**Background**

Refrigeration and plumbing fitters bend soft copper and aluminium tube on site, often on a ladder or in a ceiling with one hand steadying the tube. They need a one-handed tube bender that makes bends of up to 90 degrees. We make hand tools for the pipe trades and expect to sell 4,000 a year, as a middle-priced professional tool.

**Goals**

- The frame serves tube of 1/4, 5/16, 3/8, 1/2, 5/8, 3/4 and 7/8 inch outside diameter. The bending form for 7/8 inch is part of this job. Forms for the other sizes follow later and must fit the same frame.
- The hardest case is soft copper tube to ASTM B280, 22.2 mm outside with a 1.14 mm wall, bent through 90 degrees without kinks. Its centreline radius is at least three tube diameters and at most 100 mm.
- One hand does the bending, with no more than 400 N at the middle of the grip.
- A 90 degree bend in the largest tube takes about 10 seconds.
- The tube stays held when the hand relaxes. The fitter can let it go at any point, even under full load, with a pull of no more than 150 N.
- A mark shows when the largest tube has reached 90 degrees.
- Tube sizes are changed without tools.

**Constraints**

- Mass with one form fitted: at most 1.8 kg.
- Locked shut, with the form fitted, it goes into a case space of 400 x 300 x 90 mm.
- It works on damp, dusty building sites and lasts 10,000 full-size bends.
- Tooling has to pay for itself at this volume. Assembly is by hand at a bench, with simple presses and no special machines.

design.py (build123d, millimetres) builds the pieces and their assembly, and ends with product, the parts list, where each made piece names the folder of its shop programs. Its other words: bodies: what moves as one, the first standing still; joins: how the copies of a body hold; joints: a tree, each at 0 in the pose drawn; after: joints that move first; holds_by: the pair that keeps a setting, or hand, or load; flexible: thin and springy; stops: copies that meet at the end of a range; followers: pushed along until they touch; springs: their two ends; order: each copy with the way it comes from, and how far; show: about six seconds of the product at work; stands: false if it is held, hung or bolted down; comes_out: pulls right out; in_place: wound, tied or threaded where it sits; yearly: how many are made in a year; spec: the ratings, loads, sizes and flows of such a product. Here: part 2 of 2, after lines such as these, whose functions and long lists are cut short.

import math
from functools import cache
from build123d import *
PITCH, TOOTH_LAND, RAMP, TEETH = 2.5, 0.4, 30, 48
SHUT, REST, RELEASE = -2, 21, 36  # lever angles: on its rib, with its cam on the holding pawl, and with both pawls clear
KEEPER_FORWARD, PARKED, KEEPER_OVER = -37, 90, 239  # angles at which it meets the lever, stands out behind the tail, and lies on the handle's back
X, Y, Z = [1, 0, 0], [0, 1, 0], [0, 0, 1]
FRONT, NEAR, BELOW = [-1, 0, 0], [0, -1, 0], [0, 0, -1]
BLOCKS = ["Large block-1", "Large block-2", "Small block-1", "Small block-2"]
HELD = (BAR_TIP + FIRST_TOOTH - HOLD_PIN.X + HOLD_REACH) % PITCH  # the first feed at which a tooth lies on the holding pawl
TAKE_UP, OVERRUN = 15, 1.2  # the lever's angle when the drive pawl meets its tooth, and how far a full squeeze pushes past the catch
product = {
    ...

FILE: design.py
    "order": [
        {"put": ["Body-1"]},
        {"group": "bar", "steps": [{"put": ["Ratchet bar-1"]}, {"put": ["Catch sleeve with thread lock-1", "Catch ball-1"], "from": Z, "travel": 15}]},
        {"put": ["@bar"], "from": FRONT, "travel": 200},
        {"put": ["Stop screw with thread lock-1"], "from": BELOW, "travel": 25},
        {"put": ["Holding pawl-1"], "path": [[-0.5, 0, -2], [0, 0, -45]]},
        {"put": ["Pivot pin-2"], "from": NEAR, "travel": 35},
        {"put": ["Leaf spring-1"], "from": BELOW, "travel": 30},
        {"put": ["Leaf screw with thread lock-1"], "from": BELOW, "travel": 30},
        {"group": "lever", "steps": [{"put": ["Lever-1"]}, {"put": ["Pawl spring-1"], "from": Z, "travel": 35}, {"put": ["Drive pawl-1"], "from": Z, "travel": 30}]},
        {"put": ["@lever"], "path": [[0, 0, -2], [-4, 0, 0], [0, 0, -45]]},
        {"put": ["Pivot pin-1"], "from": NEAR, "travel": 35},
        {"put": ["Spring anchor-1"], "from": BELOW, "travel": 30},
        {"put": ["Return spring-1"], "from": BELOW, "travel": 25},
        {"put": ["Keeper-1"], "in_place": "opened"},  # its ends are sprung apart and let into their holes
        {"group": "crossbar", "steps": [
            {"put": ["Crossbar-1"]},
            *[step for k, (block, way, other) in enumerate(zip(BLOCKS, (Z, Z, BELOW, BELOW), (BELOW, BELOW, Z, Z)), 1) for step in (
                {"put": [f"Block post-{k}"], "from": way, "travel": 10},
                {"put": [f"Washer-{k}"], "from": other, "travel": 10},
                {"put": [f"Post screw with thread lock-{k}"], "from": other, "travel": 20},
                {"put": [block], "from": way, "travel": 35},
                {"put": [f"Post cap-{k}"], "from": way, "travel": 15})]]},
        {"put": ["@crossbar"], "from": Z, "travel": 50},
        {"put": ["Wing screw-1"], "from": BELOW, "travel": 30},
        {"put": ["Die-1"], "from": FRONT, "travel": 18},  # the socket's lead-in presses the ball in
    ],
    "show": [
        {"move": {"lever": SHUT, "feed": HELD + OVERRUN - PITCH}, "seconds": 0.2},
        {"move": {"keeper": PARKED}, "seconds": 0.4},
        *[step for k in range(-1, 7) for step in (
            {"move": {"lever": REST, "feed": HELD + k * PITCH}, "seconds": 0.25},
            {"move": {"lever": TAKE_UP}, "seconds": 0.05},
            {"move": {"lever": SHUT, "feed": HELD + (k + 1) * PITCH + OVERRUN}, "seconds": 0.3})],
        {"move": {"lever": RELEASE}, "seconds": 0.5},
        {"move": {"feed": 0}, "seconds": 0.6},
    ],
}
